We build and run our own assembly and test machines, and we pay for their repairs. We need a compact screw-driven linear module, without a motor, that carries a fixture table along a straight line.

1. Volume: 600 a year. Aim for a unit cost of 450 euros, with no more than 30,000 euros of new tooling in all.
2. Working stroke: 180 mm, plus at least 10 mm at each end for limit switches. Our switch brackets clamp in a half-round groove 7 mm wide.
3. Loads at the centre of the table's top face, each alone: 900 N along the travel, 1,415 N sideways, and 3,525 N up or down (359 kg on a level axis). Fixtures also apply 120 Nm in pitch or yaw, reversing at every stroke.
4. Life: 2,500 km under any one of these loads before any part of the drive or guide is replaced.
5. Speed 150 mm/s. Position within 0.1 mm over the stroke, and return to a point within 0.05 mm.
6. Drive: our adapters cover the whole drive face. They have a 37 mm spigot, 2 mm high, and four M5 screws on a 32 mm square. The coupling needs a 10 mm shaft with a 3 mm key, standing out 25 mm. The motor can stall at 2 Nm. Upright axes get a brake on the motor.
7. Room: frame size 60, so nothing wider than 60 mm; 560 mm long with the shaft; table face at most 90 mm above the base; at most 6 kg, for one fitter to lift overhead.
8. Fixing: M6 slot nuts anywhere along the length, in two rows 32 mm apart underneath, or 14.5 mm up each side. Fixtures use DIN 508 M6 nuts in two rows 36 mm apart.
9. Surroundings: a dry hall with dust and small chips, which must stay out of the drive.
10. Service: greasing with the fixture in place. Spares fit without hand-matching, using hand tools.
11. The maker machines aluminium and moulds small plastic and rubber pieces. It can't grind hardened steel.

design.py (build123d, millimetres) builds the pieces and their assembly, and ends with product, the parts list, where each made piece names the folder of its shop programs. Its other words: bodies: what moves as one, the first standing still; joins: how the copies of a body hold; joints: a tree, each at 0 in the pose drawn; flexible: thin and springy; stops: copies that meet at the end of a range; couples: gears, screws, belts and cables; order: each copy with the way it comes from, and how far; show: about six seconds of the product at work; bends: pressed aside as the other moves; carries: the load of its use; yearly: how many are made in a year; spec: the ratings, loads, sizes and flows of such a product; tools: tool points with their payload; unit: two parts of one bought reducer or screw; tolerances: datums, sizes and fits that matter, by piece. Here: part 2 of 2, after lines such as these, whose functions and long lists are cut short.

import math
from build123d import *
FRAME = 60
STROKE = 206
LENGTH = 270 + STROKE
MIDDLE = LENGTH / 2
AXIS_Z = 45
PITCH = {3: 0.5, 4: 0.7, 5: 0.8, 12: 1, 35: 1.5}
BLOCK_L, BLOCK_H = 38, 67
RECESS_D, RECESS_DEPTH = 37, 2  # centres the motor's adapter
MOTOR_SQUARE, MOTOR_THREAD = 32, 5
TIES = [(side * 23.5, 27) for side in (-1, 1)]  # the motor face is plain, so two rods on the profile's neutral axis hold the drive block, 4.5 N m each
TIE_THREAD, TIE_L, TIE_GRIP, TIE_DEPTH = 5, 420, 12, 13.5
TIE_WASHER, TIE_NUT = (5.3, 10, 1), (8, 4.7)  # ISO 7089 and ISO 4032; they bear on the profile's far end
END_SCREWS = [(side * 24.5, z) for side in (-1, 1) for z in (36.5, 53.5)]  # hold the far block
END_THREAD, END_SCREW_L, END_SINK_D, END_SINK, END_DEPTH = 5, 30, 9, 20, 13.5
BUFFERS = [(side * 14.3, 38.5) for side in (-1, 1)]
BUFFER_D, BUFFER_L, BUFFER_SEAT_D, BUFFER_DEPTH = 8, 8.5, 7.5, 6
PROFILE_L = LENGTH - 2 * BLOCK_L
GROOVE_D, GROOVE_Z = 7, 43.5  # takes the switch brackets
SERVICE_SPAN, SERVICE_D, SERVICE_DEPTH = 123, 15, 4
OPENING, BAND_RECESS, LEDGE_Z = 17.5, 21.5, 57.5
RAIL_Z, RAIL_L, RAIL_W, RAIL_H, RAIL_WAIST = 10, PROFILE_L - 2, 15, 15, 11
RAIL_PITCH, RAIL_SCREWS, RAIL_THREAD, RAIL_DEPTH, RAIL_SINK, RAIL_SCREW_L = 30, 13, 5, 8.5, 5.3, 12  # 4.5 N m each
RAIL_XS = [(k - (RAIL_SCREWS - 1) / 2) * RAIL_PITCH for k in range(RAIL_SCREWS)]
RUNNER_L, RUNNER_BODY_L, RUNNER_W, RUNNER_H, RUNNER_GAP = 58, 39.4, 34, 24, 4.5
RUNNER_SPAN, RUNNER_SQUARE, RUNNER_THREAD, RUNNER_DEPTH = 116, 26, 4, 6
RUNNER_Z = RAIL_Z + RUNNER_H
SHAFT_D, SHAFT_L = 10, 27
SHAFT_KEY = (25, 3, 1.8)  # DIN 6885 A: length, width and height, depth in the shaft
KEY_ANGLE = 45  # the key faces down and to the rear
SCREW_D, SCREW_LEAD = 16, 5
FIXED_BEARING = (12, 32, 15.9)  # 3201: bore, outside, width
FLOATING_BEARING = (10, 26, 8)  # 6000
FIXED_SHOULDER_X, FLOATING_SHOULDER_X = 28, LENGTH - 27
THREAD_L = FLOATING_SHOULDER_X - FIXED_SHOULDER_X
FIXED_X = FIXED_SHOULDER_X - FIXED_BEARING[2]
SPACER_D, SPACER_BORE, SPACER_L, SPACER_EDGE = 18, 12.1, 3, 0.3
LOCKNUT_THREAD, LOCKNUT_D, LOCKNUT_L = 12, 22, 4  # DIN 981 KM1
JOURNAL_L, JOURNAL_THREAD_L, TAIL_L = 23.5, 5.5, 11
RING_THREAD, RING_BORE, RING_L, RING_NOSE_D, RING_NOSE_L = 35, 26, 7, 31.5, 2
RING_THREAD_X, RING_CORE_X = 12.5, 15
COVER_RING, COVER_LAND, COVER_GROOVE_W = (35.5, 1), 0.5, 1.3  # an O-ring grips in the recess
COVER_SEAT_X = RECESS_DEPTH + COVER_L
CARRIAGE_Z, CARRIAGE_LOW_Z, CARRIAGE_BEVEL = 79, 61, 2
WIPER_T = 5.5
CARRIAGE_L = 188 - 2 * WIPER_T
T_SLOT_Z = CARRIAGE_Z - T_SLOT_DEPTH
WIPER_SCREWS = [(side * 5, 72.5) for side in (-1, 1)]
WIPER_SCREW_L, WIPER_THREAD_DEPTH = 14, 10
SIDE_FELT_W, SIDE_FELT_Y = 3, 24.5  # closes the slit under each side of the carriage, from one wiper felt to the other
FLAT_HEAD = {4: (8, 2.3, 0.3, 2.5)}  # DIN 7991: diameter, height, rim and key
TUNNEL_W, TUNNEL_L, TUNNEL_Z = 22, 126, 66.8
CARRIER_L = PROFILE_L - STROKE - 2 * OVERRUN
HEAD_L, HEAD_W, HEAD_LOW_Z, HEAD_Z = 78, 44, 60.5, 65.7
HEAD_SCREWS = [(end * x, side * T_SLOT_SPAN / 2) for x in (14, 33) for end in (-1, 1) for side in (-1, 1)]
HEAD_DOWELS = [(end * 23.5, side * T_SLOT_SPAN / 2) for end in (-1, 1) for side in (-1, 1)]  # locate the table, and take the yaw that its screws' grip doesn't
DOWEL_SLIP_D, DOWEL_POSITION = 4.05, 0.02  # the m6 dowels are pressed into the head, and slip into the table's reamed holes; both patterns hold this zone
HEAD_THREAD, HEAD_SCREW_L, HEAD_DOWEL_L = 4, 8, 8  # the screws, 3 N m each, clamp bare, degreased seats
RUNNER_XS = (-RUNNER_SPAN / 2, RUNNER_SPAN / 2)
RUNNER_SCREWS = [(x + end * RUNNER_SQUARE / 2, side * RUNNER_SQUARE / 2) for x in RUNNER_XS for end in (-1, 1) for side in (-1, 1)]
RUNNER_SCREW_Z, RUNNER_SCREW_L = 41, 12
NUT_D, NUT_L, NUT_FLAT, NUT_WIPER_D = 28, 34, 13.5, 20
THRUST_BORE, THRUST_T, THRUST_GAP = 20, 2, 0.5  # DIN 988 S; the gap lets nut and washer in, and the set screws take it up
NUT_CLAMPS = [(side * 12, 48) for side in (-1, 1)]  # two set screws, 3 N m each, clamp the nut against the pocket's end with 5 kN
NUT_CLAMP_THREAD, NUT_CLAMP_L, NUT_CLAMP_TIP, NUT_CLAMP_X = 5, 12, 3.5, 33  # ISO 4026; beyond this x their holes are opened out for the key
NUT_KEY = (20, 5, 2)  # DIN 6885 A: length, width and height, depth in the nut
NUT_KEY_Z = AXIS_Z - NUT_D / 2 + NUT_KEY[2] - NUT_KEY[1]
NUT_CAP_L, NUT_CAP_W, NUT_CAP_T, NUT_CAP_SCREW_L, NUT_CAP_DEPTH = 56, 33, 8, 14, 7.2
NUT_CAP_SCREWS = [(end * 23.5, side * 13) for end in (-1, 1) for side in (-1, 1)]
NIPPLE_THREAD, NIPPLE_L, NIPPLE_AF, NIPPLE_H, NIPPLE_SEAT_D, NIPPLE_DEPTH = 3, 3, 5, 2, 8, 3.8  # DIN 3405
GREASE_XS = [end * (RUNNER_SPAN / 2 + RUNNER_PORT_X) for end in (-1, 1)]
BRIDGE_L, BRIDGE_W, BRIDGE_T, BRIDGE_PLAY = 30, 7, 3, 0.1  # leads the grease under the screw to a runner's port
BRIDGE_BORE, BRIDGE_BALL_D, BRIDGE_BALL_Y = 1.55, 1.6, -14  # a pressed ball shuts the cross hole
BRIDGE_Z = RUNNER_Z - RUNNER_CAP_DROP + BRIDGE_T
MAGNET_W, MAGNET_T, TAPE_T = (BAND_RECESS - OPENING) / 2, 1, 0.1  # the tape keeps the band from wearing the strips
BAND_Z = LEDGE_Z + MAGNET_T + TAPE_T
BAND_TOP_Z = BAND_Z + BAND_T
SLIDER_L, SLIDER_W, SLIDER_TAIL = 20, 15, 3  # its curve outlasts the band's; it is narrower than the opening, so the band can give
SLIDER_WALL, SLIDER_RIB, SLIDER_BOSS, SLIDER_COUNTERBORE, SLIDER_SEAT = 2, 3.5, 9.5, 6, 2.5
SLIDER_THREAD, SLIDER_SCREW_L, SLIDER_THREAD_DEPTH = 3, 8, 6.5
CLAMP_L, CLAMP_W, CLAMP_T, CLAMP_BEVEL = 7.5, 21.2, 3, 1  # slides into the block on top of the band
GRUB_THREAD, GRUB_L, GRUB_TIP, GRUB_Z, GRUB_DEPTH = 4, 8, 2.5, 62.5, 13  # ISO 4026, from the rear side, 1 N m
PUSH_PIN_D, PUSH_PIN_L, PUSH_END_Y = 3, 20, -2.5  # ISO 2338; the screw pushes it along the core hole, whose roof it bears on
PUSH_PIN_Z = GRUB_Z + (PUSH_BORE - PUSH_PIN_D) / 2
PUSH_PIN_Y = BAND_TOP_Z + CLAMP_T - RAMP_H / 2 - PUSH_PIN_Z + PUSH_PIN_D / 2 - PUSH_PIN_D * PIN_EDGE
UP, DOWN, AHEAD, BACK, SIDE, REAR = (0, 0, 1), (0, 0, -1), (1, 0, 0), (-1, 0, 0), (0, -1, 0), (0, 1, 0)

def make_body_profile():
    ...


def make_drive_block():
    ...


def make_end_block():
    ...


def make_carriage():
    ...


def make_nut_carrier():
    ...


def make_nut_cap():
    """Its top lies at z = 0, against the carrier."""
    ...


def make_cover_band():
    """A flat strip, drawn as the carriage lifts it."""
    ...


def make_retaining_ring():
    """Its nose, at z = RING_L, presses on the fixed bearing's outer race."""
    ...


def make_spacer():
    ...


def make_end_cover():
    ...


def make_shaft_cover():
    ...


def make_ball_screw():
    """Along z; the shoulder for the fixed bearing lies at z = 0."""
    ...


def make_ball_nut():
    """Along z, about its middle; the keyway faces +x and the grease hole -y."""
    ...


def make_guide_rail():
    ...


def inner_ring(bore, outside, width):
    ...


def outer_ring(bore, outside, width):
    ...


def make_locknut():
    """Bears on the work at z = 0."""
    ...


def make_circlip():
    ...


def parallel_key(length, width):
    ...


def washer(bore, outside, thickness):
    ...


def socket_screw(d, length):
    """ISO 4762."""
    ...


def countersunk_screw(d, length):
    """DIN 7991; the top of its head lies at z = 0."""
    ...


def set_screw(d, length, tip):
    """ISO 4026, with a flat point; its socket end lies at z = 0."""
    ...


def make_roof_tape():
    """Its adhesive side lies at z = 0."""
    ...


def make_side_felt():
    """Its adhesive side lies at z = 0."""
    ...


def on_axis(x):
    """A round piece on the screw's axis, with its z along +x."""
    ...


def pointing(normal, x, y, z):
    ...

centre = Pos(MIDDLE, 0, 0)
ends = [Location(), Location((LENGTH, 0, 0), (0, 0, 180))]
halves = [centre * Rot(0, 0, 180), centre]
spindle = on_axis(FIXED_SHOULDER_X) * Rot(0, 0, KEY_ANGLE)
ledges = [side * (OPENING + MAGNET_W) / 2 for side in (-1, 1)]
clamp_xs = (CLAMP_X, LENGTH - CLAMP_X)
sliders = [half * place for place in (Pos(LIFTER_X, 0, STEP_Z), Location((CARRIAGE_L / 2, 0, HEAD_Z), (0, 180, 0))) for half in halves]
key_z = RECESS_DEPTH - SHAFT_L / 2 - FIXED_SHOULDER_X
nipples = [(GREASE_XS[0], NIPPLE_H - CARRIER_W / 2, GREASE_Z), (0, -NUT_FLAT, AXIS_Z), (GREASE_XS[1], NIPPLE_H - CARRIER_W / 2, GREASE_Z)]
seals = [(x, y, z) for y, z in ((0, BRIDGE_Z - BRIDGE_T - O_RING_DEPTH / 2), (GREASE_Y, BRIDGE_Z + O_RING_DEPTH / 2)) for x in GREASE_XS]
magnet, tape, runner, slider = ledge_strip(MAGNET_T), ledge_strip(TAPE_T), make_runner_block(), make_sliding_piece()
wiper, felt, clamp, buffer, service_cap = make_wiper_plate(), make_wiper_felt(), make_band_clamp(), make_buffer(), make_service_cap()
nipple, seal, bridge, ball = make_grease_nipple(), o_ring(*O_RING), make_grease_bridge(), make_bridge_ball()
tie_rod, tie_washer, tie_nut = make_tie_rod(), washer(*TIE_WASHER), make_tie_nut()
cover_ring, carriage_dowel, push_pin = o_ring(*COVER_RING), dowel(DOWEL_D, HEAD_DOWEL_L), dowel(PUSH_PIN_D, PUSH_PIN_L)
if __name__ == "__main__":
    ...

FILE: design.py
    rail_screw, end_screw = socket_screw(RAIL_THREAD, RAIL_SCREW_L), socket_screw(END_THREAD, END_SCREW_L)
    runner_screw, cap_screw = socket_screw(RUNNER_THREAD, RUNNER_SCREW_L), socket_screw(4, NUT_CAP_SCREW_L)
    carriage_screw, wiper_screw = countersunk_screw(HEAD_THREAD, HEAD_SCREW_L), countersunk_screw(4, WIPER_SCREW_L)
    slider_screw, grub_screw = socket_screw(SLIDER_THREAD, SLIDER_SCREW_L), set_screw(GRUB_THREAD, GRUB_L, GRUB_TIP)
    nut_screw, side_felt = set_screw(NUT_CLAMP_THREAD, NUT_CLAMP_L, NUT_CLAMP_TIP), make_side_felt()

    assembly = Compound(children=[
        centre * make_body_profile(),  # Body profile-1
        *[Pos(MIDDLE, y, LEDGE_Z) * magnet for y in ledges],  # Magnet strip
        *[Pos(MIDDLE, y, LEDGE_Z + MAGNET_T) * tape for y in ledges],  # Film tape
        Pos(MIDDLE, 0, RAIL_Z) * make_guide_rail(),  # Guide rail-1
        *[centre * pointing(DOWN, x, 0, RAIL_SINK) * rail_screw for x in RAIL_XS],  # Rail screw
        *[pointing(SIDE, MIDDLE + end * SERVICE_SPAN / 2, -FRAME / 2, GROOVE_Z) * service_cap for end in (-1, 1)],  # Service cap
        ends[0] * make_drive_block(),  # Drive block-1
        ends[1] * make_end_block(),  # End block-1
        *[pointing(BACK, BLOCK_L - TIE_GRIP, y, z) * tie_rod for y, z in TIES],  # Tie rod
        *[pointing(AHEAD, LENGTH - BLOCK_L, y, z) * tie_washer for y, z in TIES],  # Tie washer
        *[pointing(AHEAD, LENGTH - BLOCK_L + TIE_WASHER[2], y, z) * tie_nut for y, z in TIES],  # Tie nut
        *[pointing(AHEAD, LENGTH - END_SINK, y, z) * end_screw for y, z in END_SCREWS],  # End block screw
        *[end * pointing(AHEAD, BLOCK_L - BUFFER_DEPTH, y, z) * buffer for end in ends for y, z in BUFFERS],  # Buffer
        Pos(MIDDLE, 0, BAND_Z) * make_cover_band(),  # Cover band-1
        *[Pos(x, 0, BAND_TOP_Z + CLAMP_T) * clamp for x in clamp_xs],  # Band clamp
        *[pointing(REAR, x, PUSH_PIN_Y, PUSH_PIN_Z) * push_pin for x in clamp_xs],  # Clamp pin
        *[pointing(REAR, x, PUSH_PIN_Y + PUSH_PIN_L + GRUB_L, GRUB_Z) * grub_screw for x in clamp_xs],  # Clamp screw
        on_axis(FIXED_X) * outer_ring(*FIXED_BEARING),  # Fixed bearing outer ring-1
        on_axis(FIXED_X - RING_L) * make_retaining_ring(),  # Retaining ring-1
        on_axis(RECESS_DEPTH) * Rot(0, 0, KEY_ANGLE) * make_shaft_cover(),  # Shaft cover-1
        on_axis(FLOATING_SHOULDER_X) * outer_ring(*FLOATING_BEARING),  # Floating bearing outer ring-1
        ends[1] * on_axis(RECESS_DEPTH) * make_end_cover(),  # End cover-1
        *[end * on_axis(RECESS_DEPTH + COVER_LAND + COVER_GROOVE_W / 2) * cover_ring for end in ends],  # Cover ring
        spindle * make_ball_screw(),  # Ball screw-1
        on_axis(FIXED_X) * inner_ring(*FIXED_BEARING),  # Fixed bearing inner ring-1
        on_axis(FIXED_X - SPACER_L) * make_spacer(),  # Spacer-1
        pointing(BACK, FIXED_X - SPACER_L, 0, AXIS_Z) * make_locknut(),  # Locknut-1
        spindle * Location((SHAFT_D / 2 - SHAFT_KEY[2], 0, key_z), (0, 90, 0)) * parallel_key(*SHAFT_KEY[:2]),  # Shaft key-1
        on_axis(FLOATING_SHOULDER_X) * inner_ring(*FLOATING_BEARING),  # Floating bearing inner ring-1
        on_axis(FLOATING_SHOULDER_X + FLOATING_BEARING[2]) * make_circlip(),  # Circlip-1
        centre * make_nut_carrier(),  # Nut carrier-1
        on_axis(MIDDLE) * make_ball_nut(),  # Ball nut-1
        on_axis(MIDDLE + NUT_L / 2) * washer(THRUST_BORE, NUT_D, THRUST_T),  # Thrust washer-1
        *[centre * pointing(AHEAD, NUT_L / 2 + THRUST_T + NUT_CLAMP_L, y, z) * nut_screw for y, z in NUT_CLAMPS],  # Nut set screw
        Pos(MIDDLE, 0, NUT_KEY_Z) * parallel_key(*NUT_KEY[:2]),  # Nut key-1
        Pos(MIDDLE, 0, RUNNER_Z) * make_nut_cap(),  # Nut cap-1
        *[centre * pointing(DOWN, x, y, RUNNER_Z - NUT_CAP_T) * cap_screw for x, y in NUT_CAP_SCREWS],  # Nut cap screw
        *[Pos(MIDDLE + x, 0, RAIL_Z) * runner for x in RUNNER_XS],  # Runner block
        *[Pos(MIDDLE + x, y, RUNNER_SCREW_Z) * runner_screw for x, y in RUNNER_SCREWS],  # Runner screw
        *[Pos(MIDDLE + x, 0, BRIDGE_Z) * bridge for x in GREASE_XS],  # Grease bridge
        *[Pos(MIDDLE + x, BRIDGE_BALL_Y, BRIDGE_Z - BRIDGE_T / 2) * ball for x in GREASE_XS],  # Bridge ball
        *[Pos(MIDDLE + x, y, z) * seal for x, y, z in seals],  # Grease seal
        *[centre * pointing(SIDE, *place) * nipple for place in nipples],  # Grease nipple
        *[Pos(MIDDLE + x, y, HEAD_LOW_Z) * carriage_dowel for x, y in HEAD_DOWELS],  # Carriage dowel
        centre * make_carriage(),  # Carriage-1
        Pos(MIDDLE, 0, TUNNEL_Z) * make_roof_tape(),  # Roof tape-1
        *[Pos(MIDDLE, side * SIDE_FELT_Y, CARRIAGE_LOW_Z) * side_felt for side in (-1, 1)],  # Side felt
        *[Pos(MIDDLE + x, y, T_SLOT_Z) * carriage_screw for x, y in HEAD_SCREWS],  # Carriage screw
        *[place * slider for place in sliders],  # Sliding piece
        *[place * Pos(SLIDER_L / 2, 0, SLIDER_SEAT) * slider_screw for place in sliders],  # Slider screw
        *[half * Pos(CARRIAGE_L / 2, 0, 0) * wiper for half in halves],  # Wiper plate
        *[half * Pos(CARRIAGE_L / 2, 0, 0) * felt for half in halves],  # Wiper felt
        *[half * pointing(AHEAD, CARRIAGE_L / 2 + WIPER_T, y, z) * wiper_screw for half in halves for y, z in WIPER_SCREWS],  # Wiper screw
    ])


def copies(name, last, first=1):
    return [f"{name}-{k}" for k in range(first, last + 1)]


def thread(male, d, start, end, pitch=None):
    return {"male": male, "d": d, "pitch": pitch or PITCH[d], "from": start, "to": end}


def flat_head_thread(d, length):
    return [thread(True, d, [0, 0, -FLAT_HEAD[d][1]], [0, 0, -length])]


def dowel_pattern(z):
    """The four dowel holes that pass this height, reamed in one set-up."""
    return {"features": [{"at": [x, y, z], "size": "H7", "position": DOWEL_POSITION, "ra": 0.8} for x, y in HEAD_DOWELS]}


def put(names, way, travel):
    return {"put": [names] if isinstance(names, str) else names, "from": way, "travel": travel}


BRIGHT, DARK, BLACK = "#c9c9cb aluminium", "#6a6a6c aluminium", "#4a4a4c plastic"
BALL_SCREW = "ball screw and nut 16 x 5, C7, cylindrical nut 28 x 34, ends machined, 9.3 kN"
FIXED, FLOATING = "double-row angular contact ball bearing 3201-2RS, 12 x 32 x 15.9, contact angle 30°, 10 kN or more", "BEARING 6000"

product = {
    "name": "Spindle linear module 60",
    "yearly": 600,
    "pieces": {
        "Body profile": {"folder": "body_profile", "material": "aluminium 6063-T6", "finish": BRIGHT},
        "Drive block": {"folder": "drive_block", "material": "aluminium 6061-T6", "finish": DARK,
                        "threads": [thread(False, RING_THREAD, [COVER_SEAT_X, 0, AXIS_Z], [RING_THREAD_X, 0, AXIS_Z])]},
        "End block": {"folder": "end_block", "material": "aluminium 6061-T6", "finish": DARK},
        "Carriage": {"folder": "carriage", "material": "aluminium 6063-T6", "finish": BRIGHT},
        "Nut carrier": {"folder": "nut_carrier", "material": "aluminium 6061-T6", "finish": "aluminium"},
        "Nut cap": {"folder": "nut_cap", "material": "aluminium 6061-T6", "finish": "aluminium"},
        "Wiper plate": {"folder": "wiper_plate", "material": "PA6", "finish": BLACK},
        "Wiper felt": {"folder": "wiper_felt", "material": "felt", "finish": "#3a3a3c felt"},
        "Grease bridge": {"folder": "grease_bridge", "material": "aluminium 6061-T6", "finish": "aluminium"},
        "Sliding piece": {"folder": "sliding_piece", "material": "acetal (POM)", "finish": "white plastic"},
        "Service cap": {"folder": "service_cap", "material": "rubber NBR", "finish": "#555557 rubber"},
        "Cover band": {"folder": "cover_band", "material": "stainless spring steel 301", "finish": "stainless steel", "flexible": True},
        "Band clamp": {"folder": "band_clamp", "material": "steel C45", "finish": "blackened steel"},
        "Retaining ring": {"folder": "retaining_ring", "material": "free-cutting steel 11SMnPb30", "finish": "blackened steel",
                           "threads": [thread(True, RING_THREAD, [0, 0, 0], [0, 0, RING_L - RING_NOSE_L])]},
        "Spacer": {"folder": "spacer", "material": "free-cutting steel 11SMnPb30", "finish": "blackened steel"},
        "Shaft cover": {"folder": "shaft_cover", "material": "aluminium 6061-T6", "finish": DARK},
        "End cover": {"folder": "end_cover", "material": "aluminium 6061-T6", "finish": DARK},
        "Buffer": {"folder": "buffer", "material": "TPU", "finish": "black rubber"},  # 95 Shore A
        "Ball screw": {"bought": BALL_SCREW, "material": "bearing steel", "finish": "bright steel", "grams": 610,
                       "threads": [thread(True, SCREW_D, [0, 0, 0], [0, 0, THREAD_L], SCREW_LEAD),
                                   thread(True, LOCKNUT_THREAD, [0, 0, -JOURNAL_L], [0, 0, JOURNAL_THREAD_L - JOURNAL_L])]},
        "Ball nut": {"bought": BALL_SCREW, "material": "bearing steel", "finish": "grey steel", "grams": 100,
                     "threads": [thread(False, SCREW_D, [0, 0, -NUT_L / 2], [0, 0, NUT_L / 2], SCREW_LEAD),
                                 thread(False, NIPPLE_THREAD, [0, -NUT_FLAT, 0], [0, NIPPLE_DEPTH - NUT_FLAT, 0])]},
        "Guide rail": {"bought": "profile rail 15, 398 long, tapped M5 from below, half pitch 30", "material": "bearing steel", "finish": "ground steel", "grams": 560,
                       "threads": [thread(False, RAIL_THREAD, [x, 0, 0], [x, 0, RAIL_DEPTH]) for x in RAIL_XS]},
        "Runner block": {"bought": "ball runner block 15, low, 24 high, top grease ports in the end caps, 7.8 kN", "material": "bearing steel", "finish": "ground steel", "grams": 150,
                         "threads": [thread(False, RUNNER_THREAD, [x, y, RUNNER_H], [x, y, RUNNER_H - RUNNER_DEPTH])
                                     for x in (-RUNNER_SQUARE / 2, RUNNER_SQUARE / 2) for y in (-RUNNER_SQUARE / 2, RUNNER_SQUARE / 2)]},
        "Fixed bearing outer ring": {"bought": FIXED, "material": "bearing steel", "finish": "ground steel", "grams": 40},
        "Fixed bearing inner ring": {"bought": FIXED, "material": "bearing steel", "finish": "ground steel", "grams": 18},
        "Floating bearing outer ring": {"bought": FLOATING},
        "Floating bearing inner ring": {"bought": FLOATING},
        "Locknut": {"bought": "slotted locknut DIN 981 KM1, M12x1, with threadlocker", "material": "steel C45", "finish": "bright steel", "grams": 7,
                    "threads": [thread(False, LOCKNUT_THREAD, [0, 0, 0], [0, 0, LOCKNUT_L])]},
        "Circlip": {"bought": "shaft circlip DIN 471 10 x 1, groove 9.6 x 1.1", "material": "spring steel", "finish": "blackened spring steel", "grams": 0.4},
        "Shaft key": {"bought": "parallel key DIN6885 A 3 x 3 x 25, steel C45", "material": "steel C45", "finish": "bright steel", "grams": 1.7},
        "Nut key": {"bought": "parallel key DIN6885 A 5 x 5 x 20, steel C45", "material": "steel C45", "finish": "bright steel", "grams": 3.7},
        "Thrust washer": {"bought": "support washer DIN 988 S 20 x 28 x 2, hardened", "material": "spring steel", "finish": "steel", "grams": 4.7},
        "Nut set screw": {"bought": "ISO4026 M5x12"},
        "Bridge ball": {"bought": "BALL 1.6"},
        "Grease nipple": {"bought": "funnel grease nipple DIN 3405 A, M3", "material": "mild steel", "finish": "zinc steel", "grams": 0.4,
                          "threads": [thread(True, NIPPLE_THREAD, [0, 0, 0], [0, 0, -NIPPLE_L])]},
        "Grease seal": {"bought": "ORING 2.5x1"},
        "Cover ring": {"bought": "ORING 35.5x1"},
        "Magnet strip": {"bought": "self-adhesive flexible magnet strip 2 x 1, bonded neodymium", "material": "rubber", "finish": "black rubber", "grams": 4, "flexible": True},
        "Film tape": {"bought": "self-adhesive polyester film tape 2 x 0.1", "material": "PET", "finish": "clear", "grams": 0.1, "flexible": True},
        "Roof tape": {"bought": "self-adhesive polyester film tape 19 x 0.2", "material": "PET", "finish": "clear", "grams": 0.6, "flexible": True},
        "Side felt": {"bought": "self-adhesive felt strip 3 x 1.3", "material": "felt", "finish": "#3a3a3c felt", "grams": 0.2, "flexible": True},
        "Carriage dowel": {"bought": "ISO2338 4x8"},
        "Tie rod": {"bought": "ROD M5x420"},  # class 8.8
        "Tie washer": {"bought": "ISO7089 M5"},
        "Tie nut": {"bought": "ISO4032 M5"},
        "End block screw": {"bought": "ISO4762 M5x30"},
        "Rail screw": {"bought": "ISO4762 M5x12"},
        "Runner screw": {"bought": "ISO4762 M4x12"},
        "Nut cap screw": {"bought": "ISO4762 M4x14"},
        "Slider screw": {"bought": "ISO4762 M3x8"},
        "Clamp pin": {"bought": "ISO2338 3x20"},
        "Clamp screw": {"bought": "ISO4026 M4x8"},
        "Carriage screw": {"bought": "countersunk socket screw DIN 7991 M4x8, 10.9", "material": "bolt steel 23MnB4", "finish": "blackened steel", "grams": 1,
                           "threads": flat_head_thread(HEAD_THREAD, HEAD_SCREW_L)},
        "Wiper screw": {"bought": "countersunk socket screw DIN 7991 M4x14, A2", "material": "stainless steel 304", "finish": "stainless steel", "grams": 1.5,
                        "threads": flat_head_thread(4, WIPER_SCREW_L)},
    },
    "bodies": {
        "frame": ["Body profile-1"],
        "screw": ["Ball screw-1", "Fixed bearing inner ring-1", "Spacer-1", "Locknut-1", "Shaft key-1", "Floating bearing inner ring-1", "Circlip-1"],
        "carriage": ["Nut carrier-1", "Ball nut-1", "Thrust washer-1", "Nut key-1", "Nut cap-1", "Carriage-1", "Roof tape-1", *copies("Side felt", 2), *copies("Nut set screw", 2),
                     *copies("Nut cap screw", 4), *copies("Runner block", 2), *copies("Runner screw", 8), *copies("Grease bridge", 2),
                     *copies("Bridge ball", 2), *copies("Grease seal", 4), *copies("Grease nipple", 3), *copies("Carriage dowel", 4),
                     *copies("Carriage screw", 8), *copies("Sliding piece", 4), *copies("Slider screw", 4), *copies("Wiper plate", 2),
                     *copies("Wiper felt", 2), *copies("Wiper screw", 4)],
    },
    # Every thread but the nipples' is set with threadlocker; only the threads are listed
    "joins": [
        *[[name, "Body profile-1", "glue"] for name in copies("Magnet strip", 2)],
        *[[f"Film tape-{k}", f"Magnet strip-{k}", "glue"] for k in (1, 2)],
        ["Roof tape-1", "Carriage-1", "glue"],
        *[[name, "Carriage-1", "glue"] for name in copies("Side felt", 2)],
        *[[f"Bridge ball-{k}", f"Grease bridge-{k}", "press"] for k in (1, 2)],
        *[[name, "Body profile-1", "press"] for name in copies("Service cap", 2)],
        *[[name, "Drive block-1", "press"] for name in ["Cover ring-1", *copies("Buffer", 2)]],
        *[[name, "End block-1", "press"] for name in ["Cover ring-2", *copies("Buffer", 4, 3)]],
        ["Cover ring-1", "Shaft cover-1", "snap"], ["Cover ring-2", "End cover-1", "snap"],  # stretched into their grooves
        *[[name, "Ball screw-1", "press"] for name in ("Fixed bearing inner ring-1", "Floating bearing inner ring-1", "Shaft key-1")],
        *[[name, "Nut carrier-1", "press"] for name in copies("Carriage dowel", 4)],
        ["Circlip-1", "Ball screw-1", "snap"],
    ],
    "tolerances": {"Nut carrier": dowel_pattern((HEAD_LOW_Z + HEAD_Z) / 2), "Carriage": dowel_pattern((HEAD_Z + T_SLOT_Z) / 2)},
    "joints": [
        {"name": "screw", "type": "hinge", "on": "frame", "moves": "screw", "at": [FIXED_SHOULDER_X, 0, AXIS_Z], "axis": AHEAD},
        {"name": "carriage", "type": "slide", "on": "frame", "moves": "carriage", "at": [MIDDLE, 0, RUNNER_Z], "axis": AHEAD, "range": [-STROKE / 2, STROKE / 2]},
    ],
    "couples": [{"follows": "screw", "drive": "carriage", "ratio": -360 / SCREW_LEAD, "between": ["Ball screw-1", "Ball nut-1"], "unit": True}],
    "stops": [{"joint": "carriage", "at": -STROKE / 2, "between": ["Nut carrier-1", "Buffer-1"]},
              {"joint": "carriage", "at": STROKE / 2, "between": ["Nut carrier-1", "Buffer-3"]}],
    "bends": [["Cover band-1", name] for name in copies("Sliding piece", 4) + copies("Slider screw", 4) + copies("Wiper felt", 2)
              + copies("Wiper plate", 2) + ["Nut carrier-1"]],
    # The rated normal load, on a level axis; upright, the thrust of 900 N is the limit
    "tools": [{"on": "Carriage-1", "at": [MIDDLE, 0, CARRIAGE_Z], "payload_kg": 359}],
    "carries": [{"on": ["Carriage-1"], "newtons": 3525}],
    "order": [
        {"put": ["Body profile-1"]},
        put(copies("Magnet strip", 2), UP, 10),
        put(copies("Film tape", 2), UP, 10),
        {"group": "spindle", "steps": [{"put": ["Ball screw-1", "Ball nut-1"]}, put("Thrust washer-1", AHEAD, MIDDLE)]},
        {"group": "carrier", "steps": [
            {"put": ["Nut carrier-1"]},
            put("@spindle", DOWN, 35),
            put("Nut key-1", DOWN, 10),
            put("Nut cap-1", DOWN, 15),
            put(copies("Nut cap screw", 4), DOWN, 25),
            put(copies("Nut set screw", 2), AHEAD, CARRIER_L / 2),
            put(copies("Grease seal", 4, 3), DOWN, 10),
            put(copies("Grease nipple", 3), SIDE, 15),
            put(copies("Carriage dowel", 4), UP, 15),
            put(copies("Sliding piece", 2), UP, 15),
            put(copies("Slider screw", 2), UP, 15)]},
        *[{"group": f"bridge {k}", "steps": [{"put": [f"Grease bridge-{k}"]}, put(f"Bridge ball-{k}", SIDE, 5)]} for k in (1, 2)],
        # The runners are screwed to the carrier while they stand on their own rail, outside the profile
        {"group": "guide", "steps": [
            {"put": ["Guide rail-1"]},
            put("Runner block-1", BACK, PROFILE_L / 2), put("Runner block-2", AHEAD, PROFILE_L / 2),
            put(copies("Grease seal", 2), UP, 10),
            put("@bridge 1", UP, 10), put("@bridge 2", UP, 10),
            put("@carrier", UP, 20),
            put(copies("Runner screw", 8), UP, 40)]},
        put("@guide", BACK, LENGTH),
        put(copies("Rail screw", RAIL_SCREWS), DOWN, 25),
        put("Cover band-1", UP, 20),
        {"group": "table", "steps": [
            {"put": ["Carriage-1"]},
            put("Roof tape-1", DOWN, 10),
            put(copies("Side felt", 2), DOWN, 10),
            put(copies("Sliding piece", 4, 3), DOWN, 15),
            put(copies("Slider screw", 4, 3), DOWN, 15),
            put("Wiper felt-1", BACK, 10), put("Wiper plate-1", BACK, 10), put(copies("Wiper screw", 2), BACK, 20),
            put("Wiper felt-2", AHEAD, 10), put("Wiper plate-2", AHEAD, 10), put(copies("Wiper screw", 4, 3), AHEAD, 20)]},
        put("@table", UP, 20),
        put(copies("Carriage screw", 8), UP, 25),
        {"group": "drive end", "steps": [{"put": ["Drive block-1"]}, put(copies("Buffer", 2), AHEAD, 15)]},
        put("@drive end", BACK, 80),
        put(copies("Tie rod", 2), AHEAD, TIE_L),
        put(["Fixed bearing outer ring-1", "Fixed bearing inner ring-1"], BACK, 60),
        put("Spacer-1", BACK, 45),
        put("Locknut-1", BACK, 45),
        put("Retaining ring-1", BACK, 45),
        put(copies("Tie washer", 2), AHEAD, 15),
        put(copies("Tie nut", 2), AHEAD, 15),
        {"group": "far end", "steps": [{"put": ["End block-1"]}, put(copies("Buffer", 4, 3), BACK, 15)]},
        put("@far end", AHEAD, 40),
        put(["Floating bearing outer ring-1", "Floating bearing inner ring-1"], AHEAD, 35),
        put("Circlip-1", AHEAD, 25),
        put(copies("End block screw", 4), AHEAD, 55),
        put("Band clamp-1", AHEAD, 15), put("Band clamp-2", BACK, 15),
        put(copies("Clamp pin", 2), REAR, 40),
        put(copies("Clamp screw", 2), REAR, 20),
        {"group": "front cover", "steps": [{"put": ["Shaft cover-1"]}, put("Cover ring-1", AHEAD, 5)]},
        put("@front cover", BACK, 35),
        {"group": "far cover", "steps": [{"put": ["End cover-1"]}, put("Cover ring-2", BACK, 15)]},
        put("@far cover", AHEAD, 20),
        put("Shaft key-1", (0, math.sin(math.radians(KEY_ANGLE)), -math.cos(math.radians(KEY_ANGLE))), 10),
        put(copies("Service cap", 2), SIDE, 15),
    ],
    "show": [{"move": {"carriage": STROKE / 2}, "seconds": 1.5}, {"move": {"carriage": -STROKE / 2}, "seconds": 3}, {"move": {"carriage": 0}, "seconds": 1.5}],
    "spec": {"size": [LENGTH + SHAFT_L - RECESS_DEPTH, FRAME, CARRIAGE_Z], "grams": 5130,
             "mates": [["Drive block-1", f"holes {MOTOR_SQUARE}"], ["Drive block-1", f"M{MOTOR_THREAD}"]],
             "loads": [{"on": "Carriage-1", "newtons": 900, "way": AHEAD, "at": [MIDDLE, 0, CARRIAGE_Z]},
                       {"on": "Carriage-1", "newtons": 1415, "way": SIDE, "at": [MIDDLE, 0, CARRIAGE_Z]},
                       {"on": "Carriage-1", "newtons": 3525, "way": UP, "at": [MIDDLE, 0, CARRIAGE_Z]},
                       {"joint": "screw", "newton_metres": 2}]},
}
